**Background**

Filling stations and garages with a single wash bay want a machine that washes and dries a parked car without an attendant. We need an entry-level three-brush rollover car wash gantry: it travels over the standing car, cleans its roof, ends, flanks and wheels, and dries it. Buyers choose mainly on price, so this is a cheap product of its kind.

**Goals**

- Take cars up to 5,000 mm long, 1,800 mm wide with mirrors folded and 1,850 mm high.
- Cover the whole front and rear of the car, its middle included.
- Bear on the bodywork with about 90 N per brush.
- Run empty from end to end in 35 s or less.
- Let one fitter renew worn washing material and drives on site.

**Constraints**

- 300 machines a year.
- The bay is 11,000 mm long, 4,000 mm wide and 3,400 mm high, clear. Only its flat concrete floor may carry load.
- The machine, with all that is fixed to the floor, weighs at most 1,500 kg.
- Supplies: 400 V three-phase, 50 Hz, at most 11 kW; air at 6 bar; water at 3 bar. Electricity arrives high on the left side of the gantry, water and air high on the right.
- Everything stands in spray, shampoo and wax, and should last ten years.
- An emergency stop must be within reach on both sides of the gantry. It must halt all motion and shut off the water. No single failure may drop anything raised above the car.
- The maker has sheet-metal, welding and machining shops and an assembly hall. It buys castings, mouldings, extrusions, surface treatment, drives, pneumatics and controls from the usual trade suppliers.

**Design reasoning**

**Room for a 5 m car in an 11 m bay**

1. *Two brush planes.* The top brush turns 160 mm behind the door plane and the side brushes 980 mm further back. One plane would save that travel. But even when raised, the top foam hangs to 2,520 − 448 = 2,072 mm, below the top of the side foam at about 2,235 mm, so the brushes would meet. The largest foam radii add up to 448 + 487 = 935 mm, which leaves 45 mm.

2. *Rails of 9,000 mm.* They give 7,680 mm of travel. Take off the brush offset and a foam radius at each end: 7,680 − 980 − 448 − 487 = 5,765 mm of car. Each rail is three 3 m lengths of sole, web and head, with tongues that line them up. Their 150 mm wide soles spread the load over the floor, and anchors hold them in place.

**Driving both feet without a shaft through the car's path**

3. *A gearmotor in each foot.* One motor would need a cross shaft over the car and a drive down each column. Two 0.25 kW, 30:1 worm units on one inverter need neither. Each gives 37 N m, or 37/0.055 = 670 N at a 110 mm wheel. Rolling (about 2% of 1,100 kg, 216 N) and three brushes at 90 N ask for 486 N of the 1,340 N. Grip is the tighter limit: half the weight on the driven wheels gives 540 N at a friction of 0.1.

4. *Slip must not spoil position.* Travel is therefore counted on the idle left rear wheel, every π × 110/6 = 58 mm. The left wheels have two flanges and guide; the plain right wheels take up gauge errors. Claws under the rail heads prevent tipping.

**Columns that are also cupboards**

5. *Folded 4 mm channels, 485 mm wide.* Closed tubes would need separate cabinets outside. The open front takes a door; electrics go left and fluids right, where the supplies arrive. Most cables and tubes between them cross in the head beam.

6. *Outriggers for the side brushes.* Track, crossmember, drives and side brushes are estimated at 270 kg. Half of that at about 0.8 m gives 135 × 9.81 × 0.8 = 1.1 kN m a side. The upper two M12 bolts stand on average 285 mm above the flange's lower edge and take about 1.9 kN each. Diagonal stays take the sideways thrust that would bend the 4 mm webs.

**Keeping the top brush level, and up**

7. *One winch, two belts.* Two winches would need synchronising, and a cross shaft would need aligned bearings across a bolted frame. One drum winds both belts equally; the second crosses the head to a pulley on the right. The brush and carriages, estimated at 58 kg, weigh 570 N. The 0.55 kW drive gives 81 N m, so 81/0.049 = 1,650 N with the drum full.

8. *Falling.* The motor has a spring-applied brake. Each belt holds open a safety catch, which wedges in the lift guide if its belt goes slack. But if the winch's gear, a key or the brake fails, the belts run out nearly taut. A sprung wheel in each catch therefore trips it at 0.4 m/s too; the lift itself runs at 0.24 m/s. Slack switches watch both belts. No cable chain reaches the right carriage, so its belt is felt from the column.

**Side brushes that give before the car does**

9. *Hung on a sprung cross.* A rigid hanger would pass every misjudgement to the car. At mid-brush, 90 N acts 1,260 mm below the pivot: 113 N m. Two compressed springs give 2 × 500 N/mm × 40² = 1,600,000 N mm a radian, or 28 N m a degree, and the brush's weight about 8. The springs are fitted 1 mm compressed, which adds 2 × 500 × 0.04 = 40 N m, so it leans about (113 − 40)/36 = 2 degrees. A switch stops travel and traverse at 6 degrees; lugs stop the swing at 9. At 6 degrees the 25 mm shaft bends under at most 40 + 6 × 36 = 256 N m: 256,000/1,534 = 167 N/mm². At the stops it is 40 + 9 × 36 = 364 N m, or 237 N/mm². It is therefore of 42CrMo4, quenched and tempered, which yields at about 750. But it turns under this load, so fatigue at its keyway and shoulder governs, and has yet to be worked out.

10. *Separate traverse drives.* One shared belt would bring both brushes only to where their foam meets. With its own belt, each runs 1,500 mm from its parked place, 1,295 mm out, and so passes the middle by 205 mm. Each 0.18 kW drive gives 26.5/0.0318 = 830 N. The controller must keep the two apart.

**Foam, wheels and air**

11. *Renewable foam.* Slit foam combs are glued to PVC strips, which slide into 12 grooves of an extruded aluminium core. Nine hundred cores a year justify the die. Each 0.75 kW drive gives 63 N m; 90 N at the tips needs at most 90 × 0.487 = 44 N m, on the side brushes' wide band.

12. *Wheel brushes on air cylinders.* Force matters here, not position. A 32 mm bore at 4 bar pushes with 322 N, less about 170 N of friction. Drawn back, the discs leave 2 × 1,005 = 2,010 mm.

13. *Fixed fans.* A dryer beam that follows the roof needs a second lift. Two 3 kW fans in the upper corners, leaning 30 degrees, have no positioning drive. Their lowest corner is 2,311 mm high.

**Making 300 a year**

- Frame: laser-cut and folded S235 with an S355 crossmember. Press tools would not pay. Welded parts are galvanised afterwards, and most of the portal's are also powder coated; the track's end plates have drain holes.
- Shafts: turned, mostly stainless. Wheels: turned C45. Guide rollers: turned acetal, which runs wet without grease.
- Fan scrolls: rotationally moulded HDPE, open on both faces so that one mould serves both sides.
- Impellers: laser-cut aluminium, located by tabs, welded and balanced.
- Bought: ten worm gearmotors with one case size, a 25 mm hollow shaft and a spring-applied brake, fan motors, cylinders, bearings, belts, catches, valves and controls.

**Cables and hoses**

- One energy chain follows the left carriage, and two in a tray on the track follow the side brushes.
- The wheel brushes have loops under their hoods.
- Most right-hand sensors, and those on the crossmember and side brushes, share distributors, which saves single runs to the cabinet.

**Assembly**

1. Build each tower: foot, wheels, column, travel drive, wheel brush, then cabinet or dosing panel.
2. Join the towers with the head beam; spring pins square it.
3. Fit winch, roof, fans, and the top brush with its guides.
4. Fit outriggers, track, side brushes, crossmember, belts and tray.
5. Hang the doors, lower the portal onto the rails by two eye bolts, then fit claws and covers.

**Service**

- One bolt frees a travel drive's torque arm; the drive slides off its axle and leaves through the door.
- Six screws at each end free a side brush's core, and its foam strips slide out. The top brush's hubs enter its core by 30 mm at each end, so one end must first come off its carriage.

**Check against the brief**

- Car length: met, 5,765 mm.
- Car width: met, 2,010 mm between the drawn-back wheel brushes. The parked side foam leaves only 1,616 mm, so a wide car brushes it while driving in.
- Car height: met, 2,072 mm under the raised foam, whose upper tips then bend against the head's underside.
- Whole front and rear: met down to 620 − 448 = 172 mm above the floor, where the top brush's foam ends. Each side brush runs 205 mm past the middle.
- 90 N: to be tested. Motor power controls it. The tilt switch trips at 256/1.26 = 203 N at mid-brush, at 256/1.88 = 136 N if the push is centred 600 mm above the floor, and at 256/2.28 = 112 N even at the foam's foot. Springs of 290 N/mm would let it trip at about 90 N at 600 mm, and interrupt a wash.
- Empty pass: met, 7,680/269 = 29 s.
- Bay: met. The machine sweeps 9,595 mm, is 3,564 mm wide over the parked side foam, and 3,028 mm high over the eye bolts. It stands on its floor rails alone. But the columns pass the walls at (4,000 − 3,470)/2 = 265 mm, which can crush a person. Guarding against that is missed: columns and feet need pressure-sensitive bumpers front and rear, wired into the stop circuit. Even with brakes on its travel drives, the portal runs on 1,100 × 0.269²/(2 × 540) = 0.074 m on slippery rails, so the bumpers must yield further than that, and by what it travels before the brakes bite. Their depth has to be worked out, and how they and their cables pass the doors, the rails' end stops and the parked side foam.
- Mass: estimated at 1,340 kg; to be weighed.
- Power: shaft power is 6.5 kW when drying and 4.2 kW when washing. It should stay within 11 kW only if fans and brushes never run together; to be tested.
- Air and water supply: components are chosen for 6 and 3 bar; spray to be tested.
- Emergency stop: not yet met, and to be tested. A button on each column drops two contactors in series, closes the brakes of all ten gearmotors and the water valves, and vents the air. The left button is on its column's outer face, in the 265 mm gap to the wall, and the right one on its column's back, near the parked side foam: both must move to where a person reaches them without leaning into either. With a brake on the lift alone, the portal and brushes would run down. The wheel brushes stop turning and stay where they are. Only the fans run down. Question for the buyer: may the fans, 2.3 m up, run down?
- Falling brush: to be tested. Brake and catches cover a lost supply or a torn belt. If the winch's gear or a key fails, the belts run off the drum and may not go slack enough for the catches to bite at once. If the brake fails, they stay nearly taut, since the brush's weight can drive this worm gear backwards. The catches then trip on falling speed, however taut the belt: in free fall after 0.4²/(2 × 9.81) = 0.008 m. A brake that only slips could let the brush sink more slowly than that, so this has to be tried too. Even if the brake lets go altogether, the brush must turn gear and motor as it falls, and so drops further than 0.008 m before the catches trip.
- Site service: to be tested; the top brush's foam is the slow job for one fitter.
- Drying: to be tested. Two high fans dry the lower flanks least.
- Ten years in the wet: to be tested.
- 300 a year: not shown. The processes suit the number, but the hours per machine have to be worked out and set against what the shops can give.
- Price: not costed.

**What can still crush or fall**

The model below has no bumpers yet, and its catches, brakes and side brush springs are untried. Its stop buttons are still in the wrong places, and the fatigue of the side brushes' shafts, which could drop a brush, is not worked out. No gantry is delivered until the buttons are moved, the shafts are shown to last, the bumpers are worked out and fitted, and bumpers, catches, brakes and springs are tried.

design.py (build123d, millimetres) builds the pieces and their assembly, and ends with product, the parts list, where each made piece names the folder of its shop programs. Its other words: bodies: what moves as one, the first standing still; joins: how the copies of a body hold; joints: a tree, each at 0 in the pose drawn; stops: copies that meet at the end of a range; couples: gears, screws, belts and cables; cables: drawn only; order: each copy with the way it comes from, and how far; show: about six seconds of the product at work; stands: false if it is held, hung or bolted down; mounted: what a wall, door or bench holds; bends: pressed aside as the other moves; yearly: how many are made in a year; spec: the ratings, loads, sizes and flows of such a product; drives: what moves each axis; tools: tool points with their payload. Part 1 of 5:

FILE: design.py
"""Three-brush rollover car wash gantry with two corner fans and two wheel brushes.

x lies across the bay, y along the rails, z up. Pieces of the frame are drawn about the portal's datum (on the floor,
midway between the doors) for the right side; the left side is their mirror image. All others have their own origin.
"""
import math
from collections import namedtuple
from contextlib import contextmanager
from functools import cache

from build123d import *


# Rails
RAIL_X, RAIL_START, RAIL_SECTION, RAIL_SECTIONS = 2854 / 2, 20, 3000, 3
RAIL_END = RAIL_START + RAIL_SECTION * RAIL_SECTIONS
SOLE_W, SOLE_T, WEB_W, WEB_H, HEAD_W, HEAD_H = 150, 5, 20, 15, 50, 12
RAIL_TOP = SOLE_T + WEB_H + HEAD_H
ANCHOR_PITCH, ANCHOR_OFFSET, RAIL_FLOAT, GAUGE_PLAY = 500, 61, 1.5, 6  # the left wheels guide, with this float each way; the right ones take up the gauge
TONGUE_US, TONGUE_L, TONGUE_PLAY = (35, 60), 20, 0.3  # each length of rail lines up the next
STOP_W, STOP_H, STOP_T, STOP_BUFFER_Z, STOP_SENSOR_Z = 60, 92, 10, 52, 84
BUFFER_D, BUFFER_L, RAIL_BUFFER_D, RAIL_BUFFER_L = 25, 20, 30, 30
BLOCK_L, BLOCK_W, BLOCK_H, BLOCK_BUFFER, BLOCK_HOLES = 45, 25, 40, 26, (-20, -37)  # carries a buffer of the lift or a traverse

# Feet
INNER, COLUMN_W = 1250, 485
OUTER, COLUMN_X = INNER + COLUMN_W, INNER + COLUMN_W / 2
FOOT_L, FOOT_LOW, DECK_Z, DECK_T = 1400, 20, 160, 5
FOOT_MID, UNDER_DECK = FOOT_L / 2, DECK_Z - DECK_T
END_Y, END_T, CLAW_T, COVER_T, SKIRT_TOP = 70, 8, 8, 2, 88
TREAD_D, WHEEL_FLANGE_D, WHEEL_Y = 110, 126, 200
AXLE_Z, CHEEK_U, CHEEK_T, TRAVEL_GEAR_U = RAIL_TOP + TREAD_D / 2, 46, 8, 140  # u is measured from the rail
AXLE_ENDS, WHEEL_HUB, TORQUE_T, COUNT_R = (-88, 170), 40, 6, 42
COUNT_SLOTS, COUNT_SLOT_W = 6, 26  # of a counting disc: a tooth covers the M18 sensor's face, and a slot leaves it free
MOTOR_WELL = (RAIL_X + TRAVEL_GEAR_U - 65, OUTER - 19, WHEEL_Y - 62, WHEEL_Y + 118)  # a travel gearmotor slides off its axle and lifts out here
WHEEL_BARRIER_AT, BARRIER_CABLE_X = (290, 105), 1358  # this beam passes under the sills, and only tyres break it
HOOD_TOP, HOOD_KNEE, HOOD_BACK, GUSSET_X, GUSSET_END = 686, 600, 688, 1711, (760, 440)  # the hood clears the wheel brush's motor with its brake

# Columns and doors
COLUMN_FRONT, COLUMN_BACK, COLUMN_T, LIP, COLUMN_TOP = 24, 420, 4, 30, 2957
COLUMN_SOLE_T, CAP_T, CAP_REACH, HEAD_NOTCH, WINCH_WINDOW_Z = 8, 5, 1110, (50, 335), 2755
PANEL_T, PANEL_BEND, DOOR_LOW, SEAM_Z, SEAM = 1.5, 3, 163, 2355, 10
HINGE_X, HINGE_Y, HINGE_ZS, MAGNET_ZS = INNER - 7, 23, (350, 1256, 2160), (600, 1900)
INLET_Y, INLET_Z, INLET_PITCH = 155, 2826, 48
EYE_Y, EYE_D, EYE_THREAD, LIFTING_W, LIFTING_H, LIFTING_YS, LIFTING_Z = 300, 20, 30, 40, 60, (85, 225, 365), 2910  # the portal is lifted from a spreader beam, and hangs with its rear low
EYE_AT = (OUTER - COLUMN_T - LIFTING_W / 2, EYE_Y)
RIB_D, RIB_T, RIB_ZS = 40, 8, (2622, 2862)
GRIP_ZS, GRIP_Y = (1670, 1790), 10  # the notch that a door is pulled open by
CABLE_SLOT, CABLE_Z, SLOT_H, SMALL_BUSH, LARGE_BUSH = (1285, 1600), 2760, 48, 20, 50

# Head of the portal
ROOF_T, ROOF_FRONT, ROOF_BACK, ROOF_LIP_Z, ROOF_EAR_Z, SOFFIT_X = 3, 15, 475, 2928, 2893, 1090
SOFFIT_BACK_Z, SOFFIT_SLOTS, SOFFIT_SCREW_PITCH = 2869, ((-630, 140), (0, 240), (630, 140)), 191
HEAD_BEAM_X, HEAD_BEAM_LOW, HEAD_BEAM_D, BEAM_T = 1450, 2797, 60, 4
OUTRIGGER_X, OUTRIGGER_KNEE, OUTRIGGER_TOP, OUTRIGGER_LOW = 1616, 615, 2950, 2683
OUTRIGGER_VENTS = [(790 + 70 * k, 2745 - 32 * k) for k in range(3)]
ROOT_W, ROOT_LOW, ROOT_BAR_T = 75, 2625, 10  # an outrigger's flange, and the bar that clamps it
STAY_XS, STAY_YS, STAY_Z, STAY_W, STAY_T = (1262, 1320), (985, 1045), 2660, 60, 5  # the ends of its diagonal
CROSS_X, CROSS_Y, CROSS_LOW, CROSS_TOP, CROSS_D = 1495, 1290, 2350, 2690, 56

# Gearmotors: one worm case for all ten
GEAR_W, GEAR_CENTRES, GEAR_BOLT, GEAR_GLAND, TERMINAL_BOX, MOTOR_R = 100, 50, 30, (222, -24, 0), 42, 61
SHAFT_D, SLIP, SEAT, COLLAR_D, COLLAR_L, KEY_W, KEY_H, KEY_DEPTH, HUB_KEYWAY = 25, 24.98, 25.01, 35, 35, 8, 7, 4, 15.8
END_WASHER_T, END_THREAD, SHOULDER_R = 4, 26, 2
UNIT_PITCH, UNIT_RING, UNIT_SET_Z = 76, (3, 31), 26  # flange bearing SBLF205

# Brushes
CORE_D, CORE_BORE, GROOVES, KEDER_R, GROOVE_D, GROOVE_THROAT, PORT_R = 116, 70, 12, 46, 14.8, 9.2, 52
KEDER_PLAY, KEDER_WALL, KEDER_FLAG = 0.35, 1.5, 30  # the plastic strips that carry the foam
FOAM_T, FOAM_FOOT, FOAM_SPREAD = 3, 64, 90 / GROOVES
FINGER_W, FINGER_SLIT, FINGER_ROOT = 25.4, 3, 50
FINGER_PITCH = FINGER_W + FINGER_SLIT
END_PLAY, TIGHT, ROLLER_PLAY = 0.35, 0.02, 1.2  # of the keders, the bearings' outer rings, and across a pair of guide rollers
HUB_D, HUB_T, HUB_BOSS, IDLE_BOSS, CORE_CAP_T = 140, 12, 30, 60, 6
COMB_FINGERS, COMB_R, BAND_COMB_FINGERS, BAND_R, BAND = 35, 448, 36, 487, range(5, 22)  # a row takes two combs; the side brushes' upper one has the wide band
TOP_L, TOP_Y, TOP_Z, LIFT_RANGE = 2000, 160, 660, (-40, 1860)
SIDE_L, SIDE_X, SIDE_Y, SIDE_TOP, TRAVERSE, OVERRUN = 2030, 1295, 1140, 2237, 1500, 30

# Lift
GUIDE_W, GUIDE_T, GUIDE_X, GUIDE_ZS = 100, 3, 1221, (555, 2680)
CARRIAGE_X = TOP_L / 2 + HUB_T + COLLAR_L + GEAR_W
CARRIAGE_BACK, CARRIAGE_T, CARRIAGE_W, CARRIAGE_LOW, CARRIAGE_TOP = 1206, 6, 172, -72, 185
LIFT_ROLLER_Y, LIFT_ROLLER_ZS, LIFT_ROLLER_D, LIFT_GROOVES = 66, (-30, 140), 44, (6, 12)  # the left rollers guide, the right ones float
CATCH_D, CATCH_ZS, CATCH_SCREW_ZS, CATCH_PIN_D, CATCH_PIN_Z = 30, (95, 160), (110, 145), 10, 203  # a safety catch runs in each guide's channel
LIFT_SENSOR_ZS, LIFT_SENSOR_GAP, LIFT_LOOP, COUNT_HOLE_Z = (735, 2660), 5, (385, 1800), 2725
SLACK_SWITCH_Z, PLUNGER_L = 2760, 16  # the right belt, while it is taut, holds this switch's roller plunger in
WINCH_X, WINCH_Z, WINCH_T, WINCH_CHEEKS, DRUM_D, DRUM_L, BELT_OFFSET = -1238, 2872, 8, (112, 208), 76, 94, 18
IDLER_D, IDLER_W, IDLER_GAP = 61.8, 33, 12.5
LIFT_BELT_T, DEAD_TURNS, WINCH_SENSOR_Z, SUNK_HEAD_D, SUNK = 1.2, 2, 2800, 13.44, 0.6
WOUND_R = DRUM_D / 2 + (DEAD_TURNS + 0.5) * LIFT_BELT_T
FULL_R = math.sqrt(WOUND_R ** 2 + (LIFT_RANGE[1] - LIFT_RANGE[0]) * LIFT_BELT_T / math.pi)  # with the brush at the top
LIFT_BELT_X, DEFLECT_R = -WINCH_X - WOUND_R, (IDLER_D + LIFT_BELT_T) / 2
DEFLECT_X, DEFLECT_Z = LIFT_BELT_X - DEFLECT_R, WINCH_Z + WOUND_R - DEFLECT_R

# Traverse
TRACK_Y, TRACK_Z, TRACK_W, TRACK_H, TRACK_T, BAR_T, BAR_H, BAR_ZS, TRACK_END_T = 1132, 2612, 80, 140, 6, 8, 50, (2526, 2705), 8
TRACK_X, BAR_Y = OUTRIGGER_X - TRACK_END_T, TRACK_Y - TRACK_W / 2 - BAR_T / 2
TROLLEY_W, TROLLEY_T, TROLLEY_FACE, TROLLEY_TOP, TROLLEY_ROLLER_U, HOUSING_L = 320, 10, 1068, 2760, 130, 60
TROLLEY_ROLLER_L, TROLLEY_PIN_L, TROLLEY_RECESS_D, ROLLER_END_PLAY = 40, 30, 25, 0.4  # a pin's head is sunk in its roller, to pass the cable tray
SHELF_W, SHELF_Z, TROLLEY_BACK, ECCENTRIC, ECCENTRIC_HOLE, TROLLEY_PLAY = 168, 2510, CROSS_Y - 9, 1, 12.2, 0.2  # the lower rollers are set to this play
SIDE_GEAR_Z = SIDE_TOP + HUB_T + COLLAR_L + GEAR_W / 2
PULLEY_X, IDLER_X, BELT_YS, BELT_W, BELT_T, PULLEY_W, PULLEY_TEETH = 1400, -400, {-1: 1211, 1: 1261}, 16, 2.5, 26, 20
BELT_LOW, DRIVER_U, DRIVER_L, DRIVER_W, CLAMP_T, BLOCK_Z = TRACK_Z - IDLER_D / 2 - BELT_T, -24, 120, 40, 10, 2561
POST_L, POST_D, POST_H, POST_SCREW_U, TENSION, PAD_W, PAD_T = 160, BELT_YS[1] - BELT_YS[-1], 30, 60, 14, 110, 15  # an idler slides so far each way
TRAY_X, TRAY_Y, TRAY_T, TRAY_H, TRAY_BACK_H, TRAY_NOTCH = 1480, (1120, 1284), 3, 58, 40, 100

# Each side brush swings both ways on a cross, against four elastomer springs. With its weight they give 36 N m a degree, so that it
# leans 3 degrees in washing; at 6 its tilt switch stops travel and traverse, and at SWING the lugs meet their stops
SWING, SWING_T, SWING_PLATE, TILT_SWITCH_V = 9, 10, (-70, 70, -70, 100), 84
SWING_PLATE_Z = SIDE_GEAR_Z + GEAR_W / 2 + HOUSING_L + SWING_T  # its upper face
PIVOT_H = (SHELF_Z - SWING_PLATE_Z) / 2
LUG_AT, LUG_W, SWING_PIN_D, SWING_BUSH_D, BUSH_FLANGE, SWING_PLAY, ARM_W, ARM_T = 54, 36, 16, 18, 1.5, 0.5, 24, 20
LUG_TIP = (PIVOT_H - (LUG_AT + SWING_T) * math.sin(math.radians(SWING))) / math.cos(math.radians(SWING))
ARM_L, ARM_THREAD = LUG_AT - BUSH_FLANGE - SWING_PLAY, 22
SPRING_AT, SPRING_D, SPRING_L = 40, 32, 2 * PIVOT_H + 1

# Energy chains: one hangs on the left column's inner wall, and two lie on their sides in the tray
CHAIN_W, CHAIN_T, CHAIN_R, CHAIN_COLLAR, CHAIN_TONGUE, CHAIN_HOLES_AT, CHAIN_HOLE_U, BRACKET_T = 30, 24, 65, 20, 6, 40, 10, 3
LIFT_CHAIN_Y, LIFT_CHAIN_Z, CARRIAGE_CHAIN_Z, BRACKET_L, BRACKET_HOLES = 384, 1690, 102, 44, (-18, -34)
TRAY_CHAIN_X, TRAY_CHAIN_Z, TOW_SCREW_Z = 520, TRACK_Z + TRACK_H / 2 + 20, 2740

# Fans
FAN_X, FAN_Z, FAN_BRACKET_T, FAN_BRACKET_ZS, FAN_BRACKET_END = 1145, 2644, 5, (2478, 2775), 682
SCROLL_Y, SCROLL_W, SCROLL_WALL, SCROLL_EDGE, SCROLL_ARCS, LEAN = 700, 200, 5, 12, (225, 275, 313), 30
SCROLL_THROAT, SCROLL_MOUTH, SCROLL_EYE, SCROLL_SCREW_R = 99, 262, 187, 195
SCROLL_OUT = SCROLL_ARCS[1] + SCROLL_ARCS[2] - SCROLL_ARCS[0]
OUTLET_FROM, OUTLET_TO, OUTLET_SLOT, OUTLET_T, OUTLET_SCREWS = 228, 440, 44, 2, [(n, 244) for n in (124, 231, 338)]
GUARD_R, GUARD_T, CONE_T, FAN_MOTOR_L, FAN_FLANGE_BOLT, FAN_SPIGOT = 204, 3, 1.5, 265, 58, 80
FAN_FACE = SCROLL_Y - CONE_T - GUARD_T
IMPELLER_R, IMPELLER_EYE, IMPELLER_T, BLADES, BLADE_ROOT, BLADE_W, SHROUD_AT, FAN_HUB = 183, 135, 3, 10, 95, 67, 44, (27, 123)
BLADE_TAB, TAB_PLAY, DISC_SEAT = (150, 170), 0.1, 50  # tabs and a seat centre the impeller's pieces; welded, it is balanced on a mandrel to grade G6.3
FAN_FEET = [(y, z) for y in (490, 610) for z in (-62, 62)]

# Wheel brushes
DISC_Y, DISC_Z, DISC_BACK, DISC_L, DISC_RS, FEED = 500, 300, 1153, 148, (176, 190), 300
SLIDE_X = DISC_BACK + HUB_T + COLLAR_L
SLIDE_T, FEED_CHEEKS, FEED_T, ROD_D, ROD_L, ROD_Y, ROD_Z = 8, (1228, 1395), 5, 20, 505, 52, 200
FEED_W, FEED_SENSOR_X, ANGLE_SIZE = 150, 1692, (28, 55)

# Cabinet in the left column and dosing panel in the right one
CABINET_W, CABINET_D, CABINET_H, CABINET_Z, CABINET_BOSS, CABINET_BOLTS = 390, 200, 1100, 1400, 26, (165, 515)
ENTRY_Y, ENTRY_HOLES, ENTRY_PITCH = 375, 20, 16
MOUNT_T, DIN_ROWS, DIN_L, INVERTER_Z = 4, (465, 345, 220, 95, -465), 300, -90
BOARD_W, BOARD_H, BOARD_T, BOARD_R, BOARD_HOLE, BOARD_Z, STANDOFF_L = 280, 130, 1.6, 3, (134, 59), -300, 12
PLUG_V, PLUGS = 54, {"supply": (-114, 1), "forward": (-54, 1), "reverse": (36, 1), "bus": (82, 1), "analog": (110, 1),
                     "axes": (-52, -1), "guards": (40, -1), "valves": (100, -1)}  # place along the edge, and edge
DISTRIBUTOR_L, DISTRIBUTOR_H, PORT_PITCH, COLUMN_DISTRIBUTOR, REAR_DISTRIBUTOR = 130, 22, 22, (1590, 440), (-900, 2430)
DOSING_Z, DOSING_H, DOSING_Y, SHELF_TOP, SHELF_T = 1500, 800, 385, 590, 4  # the travel gearmotor, lifted out of its well, passes under the shelf
SHAMPOO_AT, BRUSH_NOZZLE_AT, RINSE_AT, WAX_XS, WAX_Y = ((385, 310), (58, 2600)), (1293, 2000), (1215, 2915), (250, 750), CROSS_Y + 40
BARRIER_AT, LEFT_BUTTON_AT, RIGHT_BUTTON_AT = (62, 450), (200, 1300), (1680, 1000)  # the barrier looks for the car with the top brush raised
NOZZLES = {"Shampoo nozzle": (0.9, 50), "Rinse nozzle": (3, 50), "Wax nozzle": (0.9, 25)}  # bore, and the degrees that its tip is set off its stem
NOZZLE_THREAD, NOZZLE_HOLE, SENSOR_D, SENSOR_HOLE, SENSOR_L = 13.16, 13.5, 18, 18.5, 50

X, Y, Z = Vector(1, 0, 0), Vector(0, 1, 0), Vector(0, 0, 1)
SIDES = {-1: "left", 1: "right"}

# Screws are of stainless A2; those without a lock nut or jam nut are set with threadlocker.
# Screw patterns: standard, size, length, the points under the heads, the way from head to tip, and the grip if a nut follows.
Bolts = namedtuple("Bolts", "kind d length at way grip", defaults=[None])
CLEARANCE = {3: 3.4, 4: 4.5, 4.2: 4.6, 4.8: 5.3, 5: 5.5, 6: 6.6, 8: 9, 10: 11, 12: 13.5, 20: 22}
COVER_PLAY, INSERT_HOLE = 1, 7  # covers have wider holes, for the frame's tolerance
PILOT = {4.2: 3.2, 4.8: 3.6}
SQUARE = [(u * GEAR_BOLT, v * GEAR_BOLT) for u in (-1, 1) for v in (-1, 1)]
CROSSWISE = [(42.5, 0), (0, 42.5), (-42.5, 0), (0, -42.5)]


def ring(radius, count, start=0):
    return [(radius * math.cos(a), radius * math.sin(a)) for a in (math.radians(start + 360 * k / count) for k in range(count))]


def flipped(bolts, side):
    """The same pattern on that side of the portal."""
    return bolts._replace(at=[(side * x, y, z) for x, y, z in bolts.at], way=Vector(side * bolts.way.X, bolts.way.Y, bolts.way.Z))


COLUMN_BOLTS = Bolts("ISO4017", 12, 30, [(x, y, DECK_Z + COLUMN_SOLE_T) for x in (1295, 1690) for y in (110, 375)], -Z, COLUMN_SOLE_T + DECK_T)
TOE_YS, TOE_ZS, SKIRT_YS = (40, FOOT_L - 40), (60, 130), (130, 510, 890, 1270)
FOOT_FLANKS = ((INNER - COVER_T, X), (OUTER + COVER_T, -X))
TOE_SCREWS = [Bolts("ISO7380", 5, 8, [(x, y, z) for y in TOE_YS for z in TOE_ZS], way) for x, way in FOOT_FLANKS]
SKIRT_SCREWS = [Bolts("ISO7380", 5, 8, [(x, y, TOE_ZS[0]) for y in SKIRT_YS], way) for x, way in FOOT_FLANKS]
CLAW_HOLES = [(64, 60), (64, 100)]
HOOD_SCREWS = [Bolts("ISO7380", 4, 6, [(x, COLUMN_BACK + PANEL_T, HOOD_TOP + 16) for x in (1320, 1650)], -Y),
               Bolts("ISO7380", 5, 8, [(x, HOOD_BACK + 16, DECK_Z + PANEL_T) for x in (1320, 1650)], -Z)]
FEED_BOLTS = Bolts("ISO4017", 8, 20, [(x, DISC_Y + y, DECK_Z + FEED_T) for x in (1290, 1360) for y in (-28, 28)], -Z, FEED_T + DECK_T)
ANGLE_BOLTS = Bolts("ISO4017", 8, 16, [(INNER - FEED_T, DISC_Y + y, 125) for y in (-50, 50)], X)
TORQUE_BOLT = Bolts("ISO4017", 10, 16, [(RAIL_X + TRAVEL_GEAR_U + 25, MOTOR_WELL[3] + 25, DECK_Z + COLUMN_SOLE_T + TORQUE_T)], -Z)
COLUMN_PLUGS = [Bolts("ISO7380", 8, 10, [(x, y, 205) for y in (100, 315)], way) for x, way in ((INNER, X), (OUTER, -X))]
FOOT_PLUGS = Bolts("ISO7380", 8, 10, [(OUTER, y, 137) for y in (470, 630)], -X)
# Spring pins square each column to its foot and to the head beam
PIN_D, PIN_L, SOLE_PINS, BEAM_PINS = 12, 14, ((1295, 60), (1640, 385)), ((1272, 2890), (1434, 2848))
LIFTING_BOLTS = Bolts("ISO4017", 10, 25, [(OUTER, y, LIFTING_Z) for y in LIFTING_YS], -X)
HEAD_BEAM_BOLTS = Bolts("ISO4017", 10, 25, [(x, COLUMN_BACK + BEAM_T, z) for x in (1290, 1420) for z in (2830, 2920)], -Y, BEAM_T + COLUMN_T)
OUTRIGGER_BOLTS = Bolts("ISO4017", 12, 40, [(1640, COLUMN_BACK + BEAM_T + ROOT_BAR_T, z) for z in (2650, 2890, 2930)], -Y, ROOT_BAR_T + BEAM_T + COLUMN_T)
STAY_FOOT_BOLT = Bolts("ISO4017", 10, 25, [(sum(STAY_XS) / 2, COLUMN_BACK + STAY_T, STAY_Z)], -Y, STAY_T + COLUMN_T)
STAY_TIP_BOLT = Bolts("ISO4017", 10, 25, [(OUTRIGGER_X + BEAM_T, sum(STAY_YS) / 2, STAY_Z)], -X, BEAM_T + STAY_T)
BAR_SCREWS = Bolts("ISO4762", 6, 12, [(x, TRACK_Y - TRACK_W / 2, BAR_ZS[1] - BAR_H - 5) for x in (-273, 273)], Y)  # the upper bar stands on their heads for welding
TRACK_BOLTS = Bolts("ISO4017", 10, 25, [(OUTRIGGER_X + BEAM_T, TRACK_Y + y, TRACK_Z + z) for y in (-18, 18) for z in (-92, 92)], -X, BEAM_T + TRACK_END_T)
CROSS_BOLTS = Bolts("ISO4017", 10, 25, [(1472, CROSS_Y + BEAM_T, z) for z in (2410, 2470, 2530)], -Y, 2 * BEAM_T)
ROOF_BOLTS = Bolts("ISO4017", 10, 25, [(1135, y, COLUMN_TOP + ROOF_T) for y in (80, 305)], -Z, ROOF_T + CAP_T)
ROOF_SCREWS = Bolts("ISO7380", 4, 8, [(x, 455, COLUMN_TOP + ROOF_T) for x in range(-1200, 1201, 480)], -Z)
# The rinse tube is tied to the screws in the roof's ears, and the crossing cables to the bolts in the head beam.
EAR_SCREWS = Bolts("ISO7380", 5, 8, [(x, ROOF_FRONT, RINSE_AT[1]) for x in (-1160, 1160)], Y)
TIE_BOLTS = Bolts("ISO4017", 8, 16, [(x, COLUMN_BACK, 2866) for x in (-1165, 1165)], Y, BEAM_T)
SOFFIT_XS = [(k - 5.5) * SOFFIT_SCREW_PITCH for k in range(12)]
SOFFIT_FRONT_SCREWS = Bolts("TAPPING", 4.2, 13, [(x, ROOF_FRONT, 2942) for x in SOFFIT_XS], Y)
SOFFIT_BACK_SCREWS = Bolts("ISO7380", 4, 6, [(x, COLUMN_BACK - PANEL_T, SOFFIT_BACK_Z - 14) for x in SOFFIT_XS], Y)
WINCH_CAP_SCREWS = Bolts("ISO4017", 8, 16, [(-1285, TOP_Y + y, COLUMN_TOP) for y in (-15, 15)], -Z)
WINCH_ROOF_SCREWS = Bolts("ISO4017", 8, 16, [(-1192, TOP_Y + y, COLUMN_TOP + ROOF_T) for y in (-15, 15)], -Z)
DEFLECT_SCREWS = Bolts("ISO4017", 8, 25, [(DEFLECT_X + x, TOP_Y + BELT_OFFSET, COLUMN_TOP + ROOF_T) for x in (-45, 45)], -Z, ROOF_T + CAP_T + BEAM_T)
GUIDE_BOLTS = Bolts("ISO7380", 8, 20, [(INNER - GUIDE_T, TOP_Y, z) for z in (570, 1075, 1580, 2085, 2590)], X, GUIDE_T + COLUMN_T)
FAN_BRACKET_BOLTS = Bolts("ISO4017", 10, 25, [(INNER - FAN_BRACKET_T, y, z) for y in (320, 385) for z in (2520, 2716)], X, FAN_BRACKET_T + COLUMN_T)
FAN_FOOT_BOLTS = Bolts("ISO4017", 10, 30, [(INNER, y, FAN_Z + z) for y, z in FAN_FEET], -X)
BRACE_TOP_BOLT = Bolts("ISO4017", 10, 25, [(INNER - FAN_BRACKET_T, 655, 2520)], X, FAN_BRACKET_T + BEAM_T)
BRACE_FOOT_BOLTS = Bolts("ISO4017", 10, 25, [(1290, COLUMN_BACK + BEAM_T, z) for z in (2105, 2155)], -Y, BEAM_T + COLUMN_T)
PANEL_SCREWS = [Bolts("ISO7380", 4, 6, [(x, 38, z) for z in (2440, 2720)], way) for x, way in ((INNER - PANEL_T, X), (OUTER + PANEL_T, -X))]
HINGE_FRAME_SCREWS = Bolts("ISO7380", 4, 10, [(INNER - 5, HINGE_Y + 20, z + h) for z in HINGE_ZS for h in (-17, 17)], X)
HINGE_DOOR_SCREWS = Bolts("TAPPING", 4.2, 13, [(INNER - 5, HINGE_Y - 11, z + h) for z in HINGE_ZS for h in (-17, 17)], X)
INLET_SCREWS = Bolts("ISO7380", 4, 6, [(OUTER + COVER_T, INLET_Y + y, INLET_Z + z) for y in (-58, 58) for z in (-27, 27)], -X)
TRAY_SCREWS = Bolts("ISO7380", 6, 12, [(s * x, 1156, TRACK_Z + TRACK_H / 2 + TRAY_T) for s in SIDES for x in (150, 450, 1468)], -Z)
TOW_SCREWS = Bolts("ISO7380", 6, 12, [(s * CHAIN_HOLE_U, TROLLEY_FACE - TROLLEY_T - BRACKET_T, TOW_SCREW_Z) for s in SIDES], Y)
WALL_CHAIN_SCREWS = Bolts("ISO7380", 6, 8, [(BRACKET_T - INNER, LIFT_CHAIN_Y + y, LIFT_CHAIN_Z) for y in BRACKET_HOLES], -X)
CARRIAGE_CHAIN_Y = LIFT_CHAIN_Y - 2 * CHAIN_R
CARRIAGE_CHAIN_SCREWS = Bolts("ISO7380", 6, 8, [(CARRIAGE_BACK - CARRIAGE_T - BRACKET_T, TOP_Y - CARRIAGE_CHAIN_Y - y, CARRIAGE_CHAIN_Z) for y in BRACKET_HOLES], X)
CATCH_SCREWS = Bolts("ISO4017", 8, 20, [(CARRIAGE_BACK - CARRIAGE_T, 0, z) for z in CATCH_SCREW_ZS], X)
COLUMN_DISTRIBUTOR_SCREWS = Bolts("ISO7380", 4, 8, [(COLUMN_DISTRIBUTOR[0] + s * (DISTRIBUTOR_L / 2 + 7), COLUMN_BACK - COLUMN_T - 4, COLUMN_DISTRIBUTOR[1]) for s in SIDES], Y)
REAR_DISTRIBUTOR_SCREWS = Bolts("ISO7380", 4, 8, [(REAR_DISTRIBUTOR[0] + s * (DISTRIBUTOR_L / 2 + 7), CROSS_Y + BEAM_T + 4, REAR_DISTRIBUTOR[1]) for s in SIDES], -Y)
CABINET_SCREWS = Bolts("ISO4017", 8, 16, [(-COLUMN_X + x * CABINET_BOLTS[0], COLUMN_BACK, CABINET_Z + z * CABINET_BOLTS[1]) for x in (-1, 1) for z in (-1, 1)], -Y)
DOSING_SCREWS = Bolts("ISO7380", 8, 20, [(COLUMN_X + x, COLUMN_BACK, DOSING_Z + z) for x in (-182, 182) for z in (-360, 360)], -Y, COLUMN_T + COVER_T)
SHELF_SCREWS = Bolts("ISO7380", 8, 20, [(COLUMN_X + x, COLUMN_BACK, SHELF_TOP - 45) for x in (-150, 0, 150)], -Y, COLUMN_T + SHELF_T)
# Earth studs: the paint is scraped off round them; their ring lugs are left out
EARTH_STUD = Bolts("ISO7380", 6, 16, [(1436, COLUMN_BACK, 2030)], -Y, COLUMN_T)
CARRIAGE_STUD = Bolts("ISO7380", 6, 16, [(CARRIAGE_BACK, -36, 105)], -X, CARRIAGE_T)
TROLLEY_STUD = Bolts("ISO7380", 6, 20, [(-140, TROLLEY_FACE, TRACK_Z)], -Y, TROLLEY_T)


def at(origin, z_way=Z, x_way=None):
    return Location(Plane(origin=Vector(origin), x_dir=x_way, z_dir=z_way))


def point_of(place, local):
    return (place * Pos(Vector(local))).position


def way_of(place, local=Z):
    return point_of(place, local) - place.position


def block_screws(place, wall=None):
    """Through a stop block, and through a wall with nuts; or into the track's threads."""
    return Bolts("ISO7380", 6, 55 if wall else 50, [tuple(point_of(place, (u, 0, BLOCK_H))) for u in BLOCK_HOLES], -way_of(place), wall and BLOCK_H + wall)


def lift_blocks(side):
    """Their buffers meet a carriage's rear rollers at the ends of the lift."""
    return [at((side * INNER, TOP_Y + LIFT_ROLLER_Y, TOP_Z + end + z + k * (LIFT_ROLLER_D / 2 + BUFFER_L)), X * -side, Z * -k) for k, end, z in zip(SIDES, LIFT_RANGE, LIFT_ROLLER_ZS)]


# Each trolley's belt driver runs between two buffers: the left ones stand on the track, the right ones on the crossmember.
TRAVERSE_BLOCKS = {s: [at((s * (SIDE_X + DRIVER_U + end + k * (DRIVER_L / 2 + BUFFER_L)), y, z), Y * -s, X * -s * k) for k, end, z in ((1, OVERRUN, outer_z), (-1, -TRAVERSE, BLOCK_Z))]
                   for s, y, outer_z in ((-1, TRACK_Y + TRACK_W / 2, BLOCK_Z), (1, CROSS_Y, 2540))}
# An encoder counts from its trolley's parked place, and is checked as the trolley passes the middle
TRAVERSE_SENSORS = {name: (k * (SIDE_X + SHELF_W / 2 - 4), SHELF_Z + 2) for k, name in enumerate(("left parked", "middle", "right parked"), -1)}


# ---------------------------------------------------------------- sketches and features

def outline(*corners):
    """A closed outline through corners (u, v) or (u, v, radius)."""
    points, spans = [Vector(*c[:2]) for c in corners], []
    for k, corner in enumerate(corners):
        here, radius = points[k], corner[2] if len(corner) > 2 else 0
        back, on = (points[k - 1] - here).normalized(), (points[(k + 1) % len(points)] - here).normalized()
        half = math.acos(max(-1, min(1, back.dot(on)))) / 2
        reach = radius / math.tan(half) if radius else 0
        crown = here + (back + on).normalized() * radius * (1 / math.sin(half) - 1) if radius else None
        spans.append((here + back * reach, crown, here + on * reach))
    edges = []
    for (start, crown, end), following in zip(spans, spans[1:] + spans[:1]):
        if crown is not None:
            edges.append(Edge.make_three_point_arc(start, crown, end))
        if (following[0] - end).length > 1e-6:
            edges.append(Edge.make_line(end, following[0]))
    face = Face(Wire(edges))
    return face if face.normal_at().Z > 0 else -face


def panel(u0, u1, v0, v1, radius=0):
    return outline((u0, v0, radius), (u1, v0, radius), (u1, v1, radius), (u0, v1, radius))


def discs(points, diameter):
    with BuildSketch() as sketch:
        with Locations(*points):
            Circle(diameter / 2)
    return sketch.sketch


def hexagon(across_flats):
    return outline(*ring(across_flats / math.sqrt(3), 6))


def folded(corners, t, radius=None):
    """The section of a folded sheet: one face runs through the corners, and the metal lies to its left."""
    radius, points = radius or t, [Vector(*c) for c in corners]
    ways = [(b - a).normalized() for a, b in zip(points, points[1:])]
    lefts = [Vector(-w.Y, w.X) for w in ways]
    near, far = [tuple(points[0])[:2]], [tuple(points[0] + lefts[0] * t)[:2]]
    for point, w0, w1, n0, n1 in zip(points[1:], ways, ways[1:], lefts, lefts[1:]):
        outside = w0.cross(w1).Z > 0
        other = point + (n0 + n1) * (t / (1 + n0.dot(n1)))
        near.append((point.X, point.Y, radius + t * outside))
        far.append((other.X, other.Y, radius + t * (not outside)))
    return outline(*near, tuple(points[-1])[:2], tuple(points[-1] + lefts[-1] * t)[:2], *far[::-1])


def prism(axis, sketch, start, end, mode=Mode.ADD):
    """Extrudes a sketch along an axis; its coordinates are (y, z) for "x", (x, z) for "y" and (x, y) for "z"."""
    plane, way = {"x": (Plane.YZ, X), "y": (Plane.XZ, Y), "z": (Plane.XY, Z)}[axis]
    extrude(Pos(way * start) * (plane * sketch), end - start, dir=way, mode=mode)


def cut(axis, sketch, start, end):
    prism(axis, sketch, start, end, Mode.SUBTRACT)


def turned(*corners, mode=Mode.ADD):
    """Revolves an outline of (radius, z) about z."""
    revolve(Plane.XZ * outline(*corners), Axis.Z, mode=mode)


def drill(*patterns, tapped=False, play=0):
    """Holes for screws: clear, or at the thread's (or pilot's) diameter."""
    for bolts in patterns:
        d = PILOT.get(bolts.d, bolts.d) if tapped else CLEARANCE[bolts.d] + play
        faces = [Plane(Vector(p) - bolts.way, z_dir=bolts.way) * Face(Wire.make_circle(d / 2)) for p in bolts.at]
        extrude(faces, bolts.length + 4, dir=bolts.way, mode=Mode.SUBTRACT)


def keyed_bore(start, end, d=SHAFT_D, keyway=HUB_KEYWAY, leads=(0.5, 0.5)):
    """A bore along z with lead-ins, and its DIN 6885 keyway toward +x."""
    first, last = leads
    turned((0, start), (d / 2 + first, start), (d / 2, start + first), (d / 2, end - last), (d / 2 + last, end), (0, end), mode=Mode.SUBTRACT)
    cut("z", panel(0, keyway, -KEY_W / 2, KEY_W / 2), start, end)


def other_hand(part):
    with BuildPart() as piece:
        add(mirror(part, Plane.YZ, mode=Mode.PRIVATE))
    return piece.part


# ---------------------------------------------------------------- rails

def make_rail_sole():
    with BuildPart() as sole:
        prism("z", panel(-SOLE_W / 2, SOLE_W / 2, 0, RAIL_SECTION, 3), 0, SOLE_T)
        prism("z", panel(*TONGUE_US, RAIL_SECTION - TONGUE_L, RAIL_SECTION + TONGUE_L, 4), 0, SOLE_T)
        cut("z", panel(TONGUE_US[0] - TONGUE_PLAY, TONGUE_US[1] + TONGUE_PLAY, -TONGUE_L, TONGUE_L + 2, 2), 0, SOLE_T)
        anchors = [(u, y) for u in (-ANCHOR_OFFSET, ANCHOR_OFFSET) for y in range(ANCHOR_PITCH // 2, RAIL_SECTION, ANCHOR_PITCH)]
        cut("z", discs(anchors, 14), 0, SOLE_T)  # M12 concrete screws with hexagon heads
    return sole.part


def make_rail_web():
    with BuildPart() as web:
        prism("y", panel(-WEB_W / 2, WEB_W / 2, 0, WEB_H), 0, RAIL_SECTION)
    return web.part


def make_rail_head():
    with BuildPart() as head:
        prism("y", panel(-HEAD_W / 2, HEAD_W / 2, 0, HEAD_H), 0, RAIL_SECTION)
    return head.part


def make_end_stop():
    with BuildPart() as stop:
        prism("y", outline((-STOP_W / 2, 0), (STOP_W / 2, 0), (STOP_W / 2, STOP_H, 5), (-STOP_W / 2, STOP_H, 5)), -STOP_T, 0)
        cut("y", discs([(0, STOP_BUFFER_Z)], 8), -STOP_T, 0)
    return stop.part


# ---------------------------------------------------------------- feet

FOOT_CABLE_HOLE, TOE_CABLE_HOLE, CHEEK_CABLE_HOLE = (RAIL_X, 345), (RAIL_X, 127), (-73, 40)


def make_right_foot():
    """The deck: an upturned channel with a well for the travel motor."""
    with BuildPart() as foot:
        prism("y", folded([(OUTER, FOOT_LOW + 5), (OUTER, DECK_Z), (INNER, DECK_Z), (INNER, FOOT_LOW + 5)], DECK_T), 10, FOOT_L - 10)
        cut("z", panel(*MOTOR_WELL, 8), UNDER_DECK, DECK_Z)
        cut("z", discs([FOOT_CABLE_HOLE], LARGE_BUSH), UNDER_DECK, DECK_Z)
        cut("z", discs([TOE_CABLE_HOLE, (BARRIER_CABLE_X, WHEEL_BARRIER_AT[0])], SMALL_BUSH), UNDER_DECK, DECK_Z)
        cut("z", discs(SOLE_PINS, PIN_D), UNDER_DECK, DECK_Z)
        cut("x", discs([WHEEL_BARRIER_AT], SENSOR_HOLE), INNER, INNER + DECK_T)
        drill(COLUMN_BOLTS, FEED_BOLTS, TORQUE_BOLT)
        drill(*TOE_SCREWS, *SKIRT_SCREWS, HOOD_SCREWS[1], ANGLE_BOLTS, FOOT_PLUGS, tapped=True)
    return foot.part


def make_left_foot():
    return other_hand(make_right_foot())


def make_wheel_cheek():
    """About the axle, which enters by the slot from below; it reaches from the foot's end to under the column's back."""
    top, low, front = UNDER_DECK - AXLE_Z, -50, END_Y + END_T - WHEEL_Y
    with BuildPart() as cheek:
        prism("x", outline((front, low), (-22, low), (-22, 22, 22), (22, 22, 22), (22, low), (60, low, 10), (COLUMN_BACK - WHEEL_Y, top - 15, 5), (COLUMN_BACK - WHEEL_Y, top), (front, top)), -CHEEK_T / 2, CHEEK_T / 2)
        cut("x", discs([(-UNIT_PITCH / 2, 0), (UNIT_PITCH / 2, 0)], 8), -CHEEK_T, CHEEK_T)
        cut("x", discs([CHEEK_CABLE_HOLE], SMALL_BUSH), -CHEEK_T, CHEEK_T)
    return cheek.part


def make_right_torque_arm():
    """Holds the travel gearmotor from the column's sole, by one bolt that is reached through the door."""
    near, sole, back = RAIL_X + TRAVEL_GEAR_U + GEAR_W / 2, DECK_Z + COLUMN_SOLE_T, MOTOR_WELL[3]
    far, flange = near + TORQUE_T, (back + 6, back + 44)
    with BuildPart() as arm:
        prism("x", outline((WHEEL_Y - 50, AXLE_Z - 48, 10), (WHEEL_Y + 50, AXLE_Z - 48, 10), (back - 6, AXLE_Z + 35, 20), (back - 6, sole + 20), (flange[1], sole + 20), (flange[1], sole + 52, 8),
                           (back - 16, sole + 52, 8), (back - 32, sole + 10, 10), (WHEEL_Y - 50, AXLE_Z + 48, 10)), near, far)
        prism("y", folded([(near - 42, sole), (far, sole), (far, sole + 25)], TORQUE_T), *flange)
        cut("x", discs([(WHEEL_Y + u, AXLE_Z + v) for u, v in SQUARE], 10), near, far)  # wide, so that the gearmotor settles on its axle
        cut("x", discs([(WHEEL_Y, AXLE_Z)], 42), near, far)
        drill(TORQUE_BOLT)
    return arm.part


def make_left_torque_arm():
    return other_hand(make_right_torque_arm())


def make_sensor_plate():
    """About the left rear axle: holds the counting sensor."""
    top = UNDER_DECK - AXLE_Z
    with BuildPart() as plate:
        prism("x", outline((-22, COUNT_R - 22, 10), (22, COUNT_R - 22, 10), (40, top), (-40, top)), -TORQUE_T / 2, TORQUE_T / 2)
        cut("x", discs([(0, COUNT_R)], SENSOR_HOLE), -TORQUE_T / 2, TORQUE_T / 2)
    return plate.part


def make_foot_end():
    """About the rail: closes the deck, and carries the claws and the end sensor."""
    near, far, low = INNER + DECK_T - RAIL_X, OUTER - DECK_T - RAIL_X, FOOT_LOW + 5
    with BuildPart() as plate:
        prism("y", outline((near, low), (-32, low), (-32, 36, 3), (32, 36, 3), (32, low), (far, low), (far, UNDER_DECK - 6), (far - 6, UNDER_DECK),
                           (near + 6, UNDER_DECK), (near, UNDER_DECK - 6)), -END_T / 2, END_T / 2)
        cut("y", discs([(s * u, z) for s in SIDES for u, z in CLAW_HOLES], 8), -END_T, END_T)
        cut("y", discs([(0, STOP_SENSOR_Z)], SENSOR_HOLE), -END_T, END_T)
    return plate.part


def make_claw():
    """About the rail: hooks under its head with 2 of play."""
    under = SOLE_T + WEB_H - 2
    with BuildPart() as claw:
        prism("y", outline((16, 8, 2), (44, 8, 4), (47, 26, 6), (84, 40, 6), (84, 116, 6), (33, 116, 6), (31, under, 2), (16, under, 2)), -CLAW_T / 2, CLAW_T / 2)
        cut("y", discs(CLAW_HOLES, CLEARANCE[8]), -CLAW_T, CLAW_T)
    return claw.part


def make_right_toe_cover():
    near, far = INNER - COVER_T, OUTER + COVER_T
    with BuildPart() as cover:
        prism("z", folded([(near, END_Y), (near, 2), (far, 2), (far, END_Y)], COVER_T), FOOT_LOW, DECK_Z)
        cut("y", panel(RAIL_X - STOP_W / 2 - GAUGE_PLAY, RAIL_X + STOP_W / 2 + GAUGE_PLAY, 0, STOP_H + 3, 5), 0, 10)  # passes over the rail's stop
        drill(*TOE_SCREWS, play=COVER_PLAY)
    return cover.part


def make_left_toe_cover():
    return other_hand(make_right_toe_cover())


def make_skirt():
    with BuildPart() as skirt:
        prism("x", panel(END_Y + 2, FOOT_L - END_Y - 2, FOOT_LOW, SKIRT_TOP, 2), 0, COVER_T)
        cut("x", discs([(y, TOE_ZS[0]) for y in SKIRT_YS], CLEARANCE[5] + COVER_PLAY), 0, COVER_T)
    return skirt.part


def make_gusset():
    with BuildPart() as gusset:
        prism("x", outline((COLUMN_BACK + 1, DECK_Z), (GUSSET_END[0], DECK_Z), (*GUSSET_END, 5), (HOOD_KNEE, HOOD_TOP, 5), (COLUMN_BACK + 1, HOOD_TOP)), 0, BEAM_T)
    return gusset.part


def make_hood():
    """Covers the wheel brush feed; drawn about its own middle in x."""
    fall = (HOOD_TOP - GUSSET_END[1]) / (GUSSET_END[0] - HOOD_KNEE)
    half = (HOOD_SCREWS[0].at[1][0] - HOOD_SCREWS[0].at[0][0]) / 2
    with BuildPart() as hood:
        prism("x", folded([(COLUMN_BACK, HOOD_TOP + 28), (COLUMN_BACK, HOOD_TOP - PANEL_T), (HOOD_KNEE - 1, HOOD_TOP - PANEL_T),
                           (HOOD_BACK - PANEL_T, HOOD_TOP - fall * (HOOD_BACK - HOOD_KNEE) - 2), (HOOD_BACK - PANEL_T, DECK_Z), (HOOD_BACK + 28, DECK_Z)], PANEL_T), -half - 60, half + 60)
        drill(*[b._replace(at=[(s * half, *b.at[0][1:]) for s in SIDES]) for b in HOOD_SCREWS], play=COVER_PLAY)
    return hood.part


def wheel(*tread):
    """About its middle; the corners of the tread begin at the rim's face."""
    half = [(24, WHEEL_HUB), (28, WHEEL_HUB - 3), *tread]
    with BuildPart() as piece:
        turned((0, WHEEL_HUB), *half, *[(r, -z) for r, z in half[::-1]], (0, -WHEEL_HUB))
        keyed_bore(-WHEEL_HUB, WHEEL_HUB)
    return piece.part


def make_travel_wheel():
    """With two flanges, for the left rail."""
    tread, rim = HEAD_W / 2 + RAIL_FLOAT, WHEEL_HUB - 3
    return wheel((WHEEL_FLANGE_D / 2 - 1, rim), (WHEEL_FLANGE_D / 2, rim - 1), (WHEEL_FLANGE_D / 2, tread + 2), (TREAD_D / 2, tread))


def make_plain_wheel():
    """Floats across the right rail, as far as the claws allow."""
    return wheel((TREAD_D / 2 - 1, WHEEL_HUB - 3), (TREAD_D / 2, WHEEL_HUB - 4))


def make_counting_disc():
    with BuildPart() as disc:
        prism("z", discs([(0, 0)], 100), 0, END_WASHER_T)
        cut("z", Sketch([Rot(0, 0, 360 / COUNT_SLOTS * k) * panel(31, 60, -COUNT_SLOT_W / 2, COUNT_SLOT_W / 2, 2) for k in range(COUNT_SLOTS)]), 0, END_WASHER_T)
        cut("z", discs([(0, 0)], CLEARANCE[10]), 0, END_WASHER_T)
    return disc.part


# ---------------------------------------------------------------- columns and doors

HOOD_CABLE_HOLE, RINSE_HOLE = (1440, 440), (85, RINSE_AT[1])


def column():
    """A deep channel, open to the door, with the holes that both sides share."""
    wall = (INNER, INNER + COLUMN_T)
    with BuildPart() as shell:
        prism("z", folded([(OUTER - LIP, COLUMN_FRONT), (OUTER, COLUMN_FRONT), (OUTER, COLUMN_BACK), (INNER, COLUMN_BACK), (INNER, COLUMN_FRONT), (INNER + LIP, COLUMN_FRONT)], COLUMN_T), DECK_Z, COLUMN_TOP)
        cut("x", panel(*HEAD_NOTCH, COLUMN_TOP - CAP_T, COLUMN_TOP + 1), *wall)
        cut("x", panel(INLET_Y - 48, INLET_Y + 48, INLET_Z - 28, INLET_Z + 28, 6), OUTER - COLUMN_T, OUTER)
        cut("y", panel(*CABLE_SLOT, CABLE_Z - SLOT_H / 2, CABLE_Z + SLOT_H / 2, 12), COLUMN_BACK - COLUMN_T, COLUMN_BACK)
        cut("y", discs([HOOD_CABLE_HOLE], LARGE_BUSH), COLUMN_BACK - COLUMN_T, COLUMN_BACK)
        cut("y", discs([(OUTER - 18, z) for z in MAGNET_ZS], CLEARANCE[6]), COLUMN_FRONT, COLUMN_FRONT + COLUMN_T)
        cut("x", discs(SHAMPOO_AT, NOZZLE_HOLE), *wall)
        cut("y", discs([BRUSH_NOZZLE_AT], NOZZLE_HOLE), COLUMN_BACK - COLUMN_T, COLUMN_BACK)
        cut("x", discs([BARRIER_AT], SENSOR_HOLE), *wall)
        cut("y", discs([(FEED_SENSOR_X, ROD_Z)], SENSOR_HOLE), COLUMN_BACK - COLUMN_T, COLUMN_BACK)
        cut("y", discs(BEAM_PINS, PIN_D), COLUMN_BACK - COLUMN_T, COLUMN_BACK)
        cut("x", discs([p[1:] for place in lift_blocks(1) for p in block_screws(place).at], CLEARANCE[6]), *wall)
        drill(HEAD_BEAM_BOLTS, OUTRIGGER_BOLTS, GUIDE_BOLTS, FAN_BRACKET_BOLTS, BRACE_FOOT_BOLTS, STAY_FOOT_BOLT, LIFTING_BOLTS, EARTH_STUD)
        drill(*PANEL_SCREWS, HINGE_FRAME_SCREWS, INLET_SCREWS, HOOD_SCREWS[0], *COLUMN_PLUGS, tapped=True)
    return shell.part


def make_right_column():
    with BuildPart() as right:
        add(column())
        cut("x", discs([RINSE_HOLE], LARGE_BUSH), INNER, INNER + COLUMN_T)
        cut("x", discs([(TOP_Y + BELT_OFFSET, SLACK_SWITCH_Z)], SENSOR_HOLE), INNER, INNER + COLUMN_T)
        cut("y", discs([RIGHT_BUTTON_AT], 22.5), COLUMN_BACK - COLUMN_T, COLUMN_BACK)
        drill(DOSING_SCREWS, SHELF_SCREWS)
        drill(COLUMN_DISTRIBUTOR_SCREWS, tapped=True)
    return right.part


def make_left_column():
    wall = (-INNER - COLUMN_T, -INNER)
    with BuildPart() as left:
        add(other_hand(column()))
        cut("x", panel(*HEAD_NOTCH, WINCH_WINDOW_Z, COLUMN_TOP + 20, 10), *wall)
        cut("x", discs([(TOP_Y, z) for z in LIFT_SENSOR_ZS], SENSOR_HOLE), *wall)
        cut("x", discs([LIFT_LOOP], SMALL_BUSH), *wall)
        cut("x", discs([(WINCH_SENSOR_Y, COUNT_HOLE_Z)], SMALL_BUSH), *wall)
        cut("x", discs([LEFT_BUTTON_AT], 22.5), -OUTER, COLUMN_T - OUTER)
        drill(CABINET_SCREWS)
        drill(WALL_CHAIN_SCREWS, tapped=True)
    return left.part


def column_plan():
    return panel(INNER + COLUMN_T, OUTER - COLUMN_T, COLUMN_FRONT + COLUMN_T, COLUMN_BACK - COLUMN_T, COLUMN_T + 2)


def make_column_sole():
    with BuildPart() as sole:
        prism("z", column_plan(), DECK_Z, DECK_Z + COLUMN_SOLE_T)
        cut("z", panel(1340, 1545, 90, 380, 25), DECK_Z, DECK_Z + COLUMN_SOLE_T)
        cut("z", panel(*MOTOR_WELL, 8), DECK_Z, DECK_Z + COLUMN_SOLE_T)
        cut("z", discs(SOLE_PINS, PIN_D), DECK_Z, DECK_Z + COLUMN_SOLE_T)
        drill(COLUMN_BOLTS)
        drill(TORQUE_BOLT, tapped=True)
    return sole.part


def make_column_rib():
    """Two of them stiffen the column's back where the outrigger pulls and pushes."""
    half = COLUMN_W / 2 - COLUMN_T
    with BuildPart() as rib:
        prism("z", outline((-half, -RIB_D), (half, -RIB_D), (half, 0, COLUMN_T + 2), (-half, 0, COLUMN_T + 2)), 0, RIB_T)
    return rib.part


def make_column_cap():
    """Its tongue reaches inward under the roof, and carries the winch or the deflector."""
    with BuildPart() as cap:
        prism("z", column_plan(), COLUMN_TOP - CAP_T, COLUMN_TOP)
        prism("z", panel(CAP_REACH, INNER + 30, HEAD_NOTCH[0] + 1, HEAD_NOTCH[1] - 1, 10), COLUMN_TOP - CAP_T, COLUMN_TOP)
        cut("z", discs([EYE_AT], CLEARANCE[EYE_D]), COLUMN_TOP - CAP_T, COLUMN_TOP)
        drill(ROOF_BOLTS, flipped(WINCH_CAP_SCREWS, -1), flipped(WINCH_ROOF_SCREWS, -1), DEFLECT_SCREWS)
    return cap.part


def make_lifting_bar():
    """Under the cap, about its middle in x: it leads the eye bolt's pull into the outer wall."""
    top, half = COLUMN_TOP - CAP_T, LIFTING_W / 2
    with BuildPart() as bar:
        prism("y", panel(-half, half, top - LIFTING_H, top), LIFTING_YS[0] - 25, LIFTING_YS[-1] + 25)
        cut("x", discs([(y, LIFTING_Z) for y in LIFTING_YS], 10), -half, half)
        cut("z", discs([(0, EYE_Y)], EYE_D), top - LIFTING_H, top)
    return bar.part

def tray(x0, x1, z0, z1, side_depth, end_depth):
    """A front sheet at y = 0 with all four edges folded back."""
    corner = PANEL_T + PANEL_BEND
    with BuildPart() as sheet:
        prism("z", folded([(x0, side_depth), (x0, 0), (x1, 0), (x1, side_depth)], PANEL_T, PANEL_BEND), z0 + corner, z1 - corner)
        prism("x", folded([(end_depth, z1), (0, z1), (0, z0), (end_depth, z0)], PANEL_T, PANEL_BEND), x0 + corner, x1 - corner)
    return sheet.part


def make_right_door():
    with BuildPart() as door:
        add(tray(INNER, OUTER, DOOR_LOW, SEAM_Z - SEAM / 2, COLUMN_FRONT - 2, COLUMN_FRONT))
        cut("x", panel(GRIP_Y, COLUMN_FRONT + 6, *GRIP_ZS, 6), OUTER - PANEL_T, OUTER)
        drill(HINGE_DOOR_SCREWS, tapped=True)
    return door.part


def make_left_door():
    return other_hand(make_right_door())


def make_head_panel():
    with BuildPart() as head:
        add(tray(INNER - PANEL_T, OUTER + PANEL_T, SEAM_Z + SEAM / 2, COLUMN_TOP, 46, COLUMN_FRONT))
        drill(*PANEL_SCREWS, play=COVER_PLAY)
    return head.part


def make_inlet_plate():
    with BuildPart() as plate:
        prism("x", panel(-68, 68, -38, 38, 6), 0, COVER_T)
        cut("x", discs([(-INLET_PITCH / 2, 0), (INLET_PITCH / 2, 0)], 25.5), 0, COVER_T)
        cut("x", discs([(y - INLET_Y, z - INLET_Z) for _, y, z in INLET_SCREWS.at], CLEARANCE[4]), 0, COVER_T)
    return plate.part


# ---------------------------------------------------------------- head, outriggers and track

def make_roof():
    """Its front lip has a deeper ear at each end for a rinse nozzle."""
    top, end = COLUMN_TOP + ROOF_T, INNER - 4
    with BuildPart() as roof:
        prism("x", folded([(ROOF_BACK, top), (ROOF_FRONT, top), (ROOF_FRONT, ROOF_EAR_Z)], ROOF_T), -end, end)
        cut("y", outline((-SOFFIT_X - 8, ROOF_EAR_Z), (SOFFIT_X + 8, ROOF_EAR_Z), (SOFFIT_X - 27, ROOF_LIP_Z, 3), (27 - SOFFIT_X, ROOF_LIP_Z, 3)), ROOF_FRONT, ROOF_FRONT + ROOF_T)
        cut("y", discs([(s * RINSE_AT[0], RINSE_AT[1]) for s in SIDES], NOZZLE_HOLE), ROOF_FRONT, ROOF_FRONT + ROOF_T)
        drill(ROOF_BOLTS, flipped(ROOF_BOLTS, -1), WINCH_ROOF_SCREWS, DEFLECT_SCREWS)
        drill(ROOF_SCREWS, SOFFIT_FRONT_SCREWS, play=COVER_PLAY)
        drill(EAR_SCREWS, tapped=True)
    return roof.part


def make_soffit():
    """The sloping underside of the head, with three slots."""
    front, back = (ROOF_FRONT + ROOF_T, ROOF_LIP_Z), (COLUMN_BACK - PANEL_T, SOFFIT_BACK_Z)
    slope = Plane((0, *front), X, Vector(0, front[1] - back[1], back[0] - front[0]))
    with BuildPart() as soffit:
        prism("x", folded([(front[0], COLUMN_TOP - 5), front, back, (back[0], back[1] - 26)], PANEL_T, PANEL_BEND), -SOFFIT_X, SOFFIT_X)
        for x, length in SOFFIT_SLOTS:
            extrude(slope * panel(x - length / 2, x + length / 2, 180, 300, 16), 5, both=True, mode=Mode.SUBTRACT)
        drill(SOFFIT_BACK_SCREWS, play=COVER_PLAY)
        drill(SOFFIT_FRONT_SCREWS, tapped=True)
    return soffit.part


def make_head_beam():
    """A channel, open to the rear, in which cables and hoses cross the bay."""
    back = COLUMN_BACK + HEAD_BEAM_D
    with BuildPart() as beam:
        prism("x", folded([(back, COLUMN_TOP), (COLUMN_BACK, COLUMN_TOP), (COLUMN_BACK, HEAD_BEAM_LOW), (back, HEAD_BEAM_LOW)], BEAM_T), -HEAD_BEAM_X, HEAD_BEAM_X)
        cut("y", discs([(s * x, z) for s in SIDES for x, z in BEAM_PINS], PIN_D), COLUMN_BACK, COLUMN_BACK + BEAM_T)
        drill(HEAD_BEAM_BOLTS, flipped(HEAD_BEAM_BOLTS, -1), TIE_BOLTS)
        drill(ROOF_SCREWS, SOFFIT_BACK_SCREWS, tapped=True)
    return beam.part


def make_right_outrigger():
    """A falling web with three vents, flanged to the column, to the crossmember and along its lower edge."""
    x0, x1, bend = OUTRIGGER_X, OUTRIGGER_X + BEAM_T, 2 * BEAM_T
    root, tip, root_low = COLUMN_BACK + bend, CROSS_Y - bend, ROOT_LOW - 5
    knee, toe = Vector(x0, OUTRIGGER_KNEE, OUTRIGGER_LOW + bend), Vector(x0, tip, CROSS_LOW + 2 * bend)
    along = (toe - knee).normalized()
    with BuildPart() as arm:
        prism("x", outline((root, root_low), (knee.Y - 60, root_low + 40), (knee.Y, knee.Z), (toe.Y, toe.Z), (tip, CROSS_TOP), (OUTRIGGER_KNEE, OUTRIGGER_TOP), (root, OUTRIGGER_TOP)), x0, x1)
        prism("z", folded([(x0, root + 5), (x0, COLUMN_BACK), (x0 + ROOT_W, COLUMN_BACK)], BEAM_T), ROOT_LOW, OUTRIGGER_TOP)
        prism("z", folded([(x1, tip - 5), (x1, CROSS_Y), (CROSS_X - 48, CROSS_Y)], BEAM_T), toe.Z + 15, CROSS_TOP)
        edge = Plane(knee + along * 15, X, along)
        extrude(edge * folded([(BEAM_T, -5), (BEAM_T, bend), (-40, bend)], BEAM_T), (toe - knee).length - 80)
        with BuildSketch(Plane.YZ.offset(x0)):
            for y, z in OUTRIGGER_VENTS:
                SlotArc(Edge.make_three_point_arc((y - 8, z + 45), (y + 10, z), (y - 8, z - 45)), 12)
        extrude(amount=BEAM_T, mode=Mode.SUBTRACT)
        drill(OUTRIGGER_BOLTS, TRACK_BOLTS, CROSS_BOLTS, STAY_TIP_BOLT)
    return arm.part


def make_left_outrigger():
    return other_hand(make_right_outrigger())


def make_root_bar():
    """Clamps an outrigger's flange right up to its fold."""
    face = COLUMN_BACK + BEAM_T
    with BuildPart() as bar:
        prism("y", panel(OUTRIGGER_X + 2 * BEAM_T + 1, OUTRIGGER_X + ROOT_W, ROOT_LOW, OUTRIGGER_TOP, 4), face, face + ROOT_BAR_T)
        drill(OUTRIGGER_BOLTS)
    return bar.part
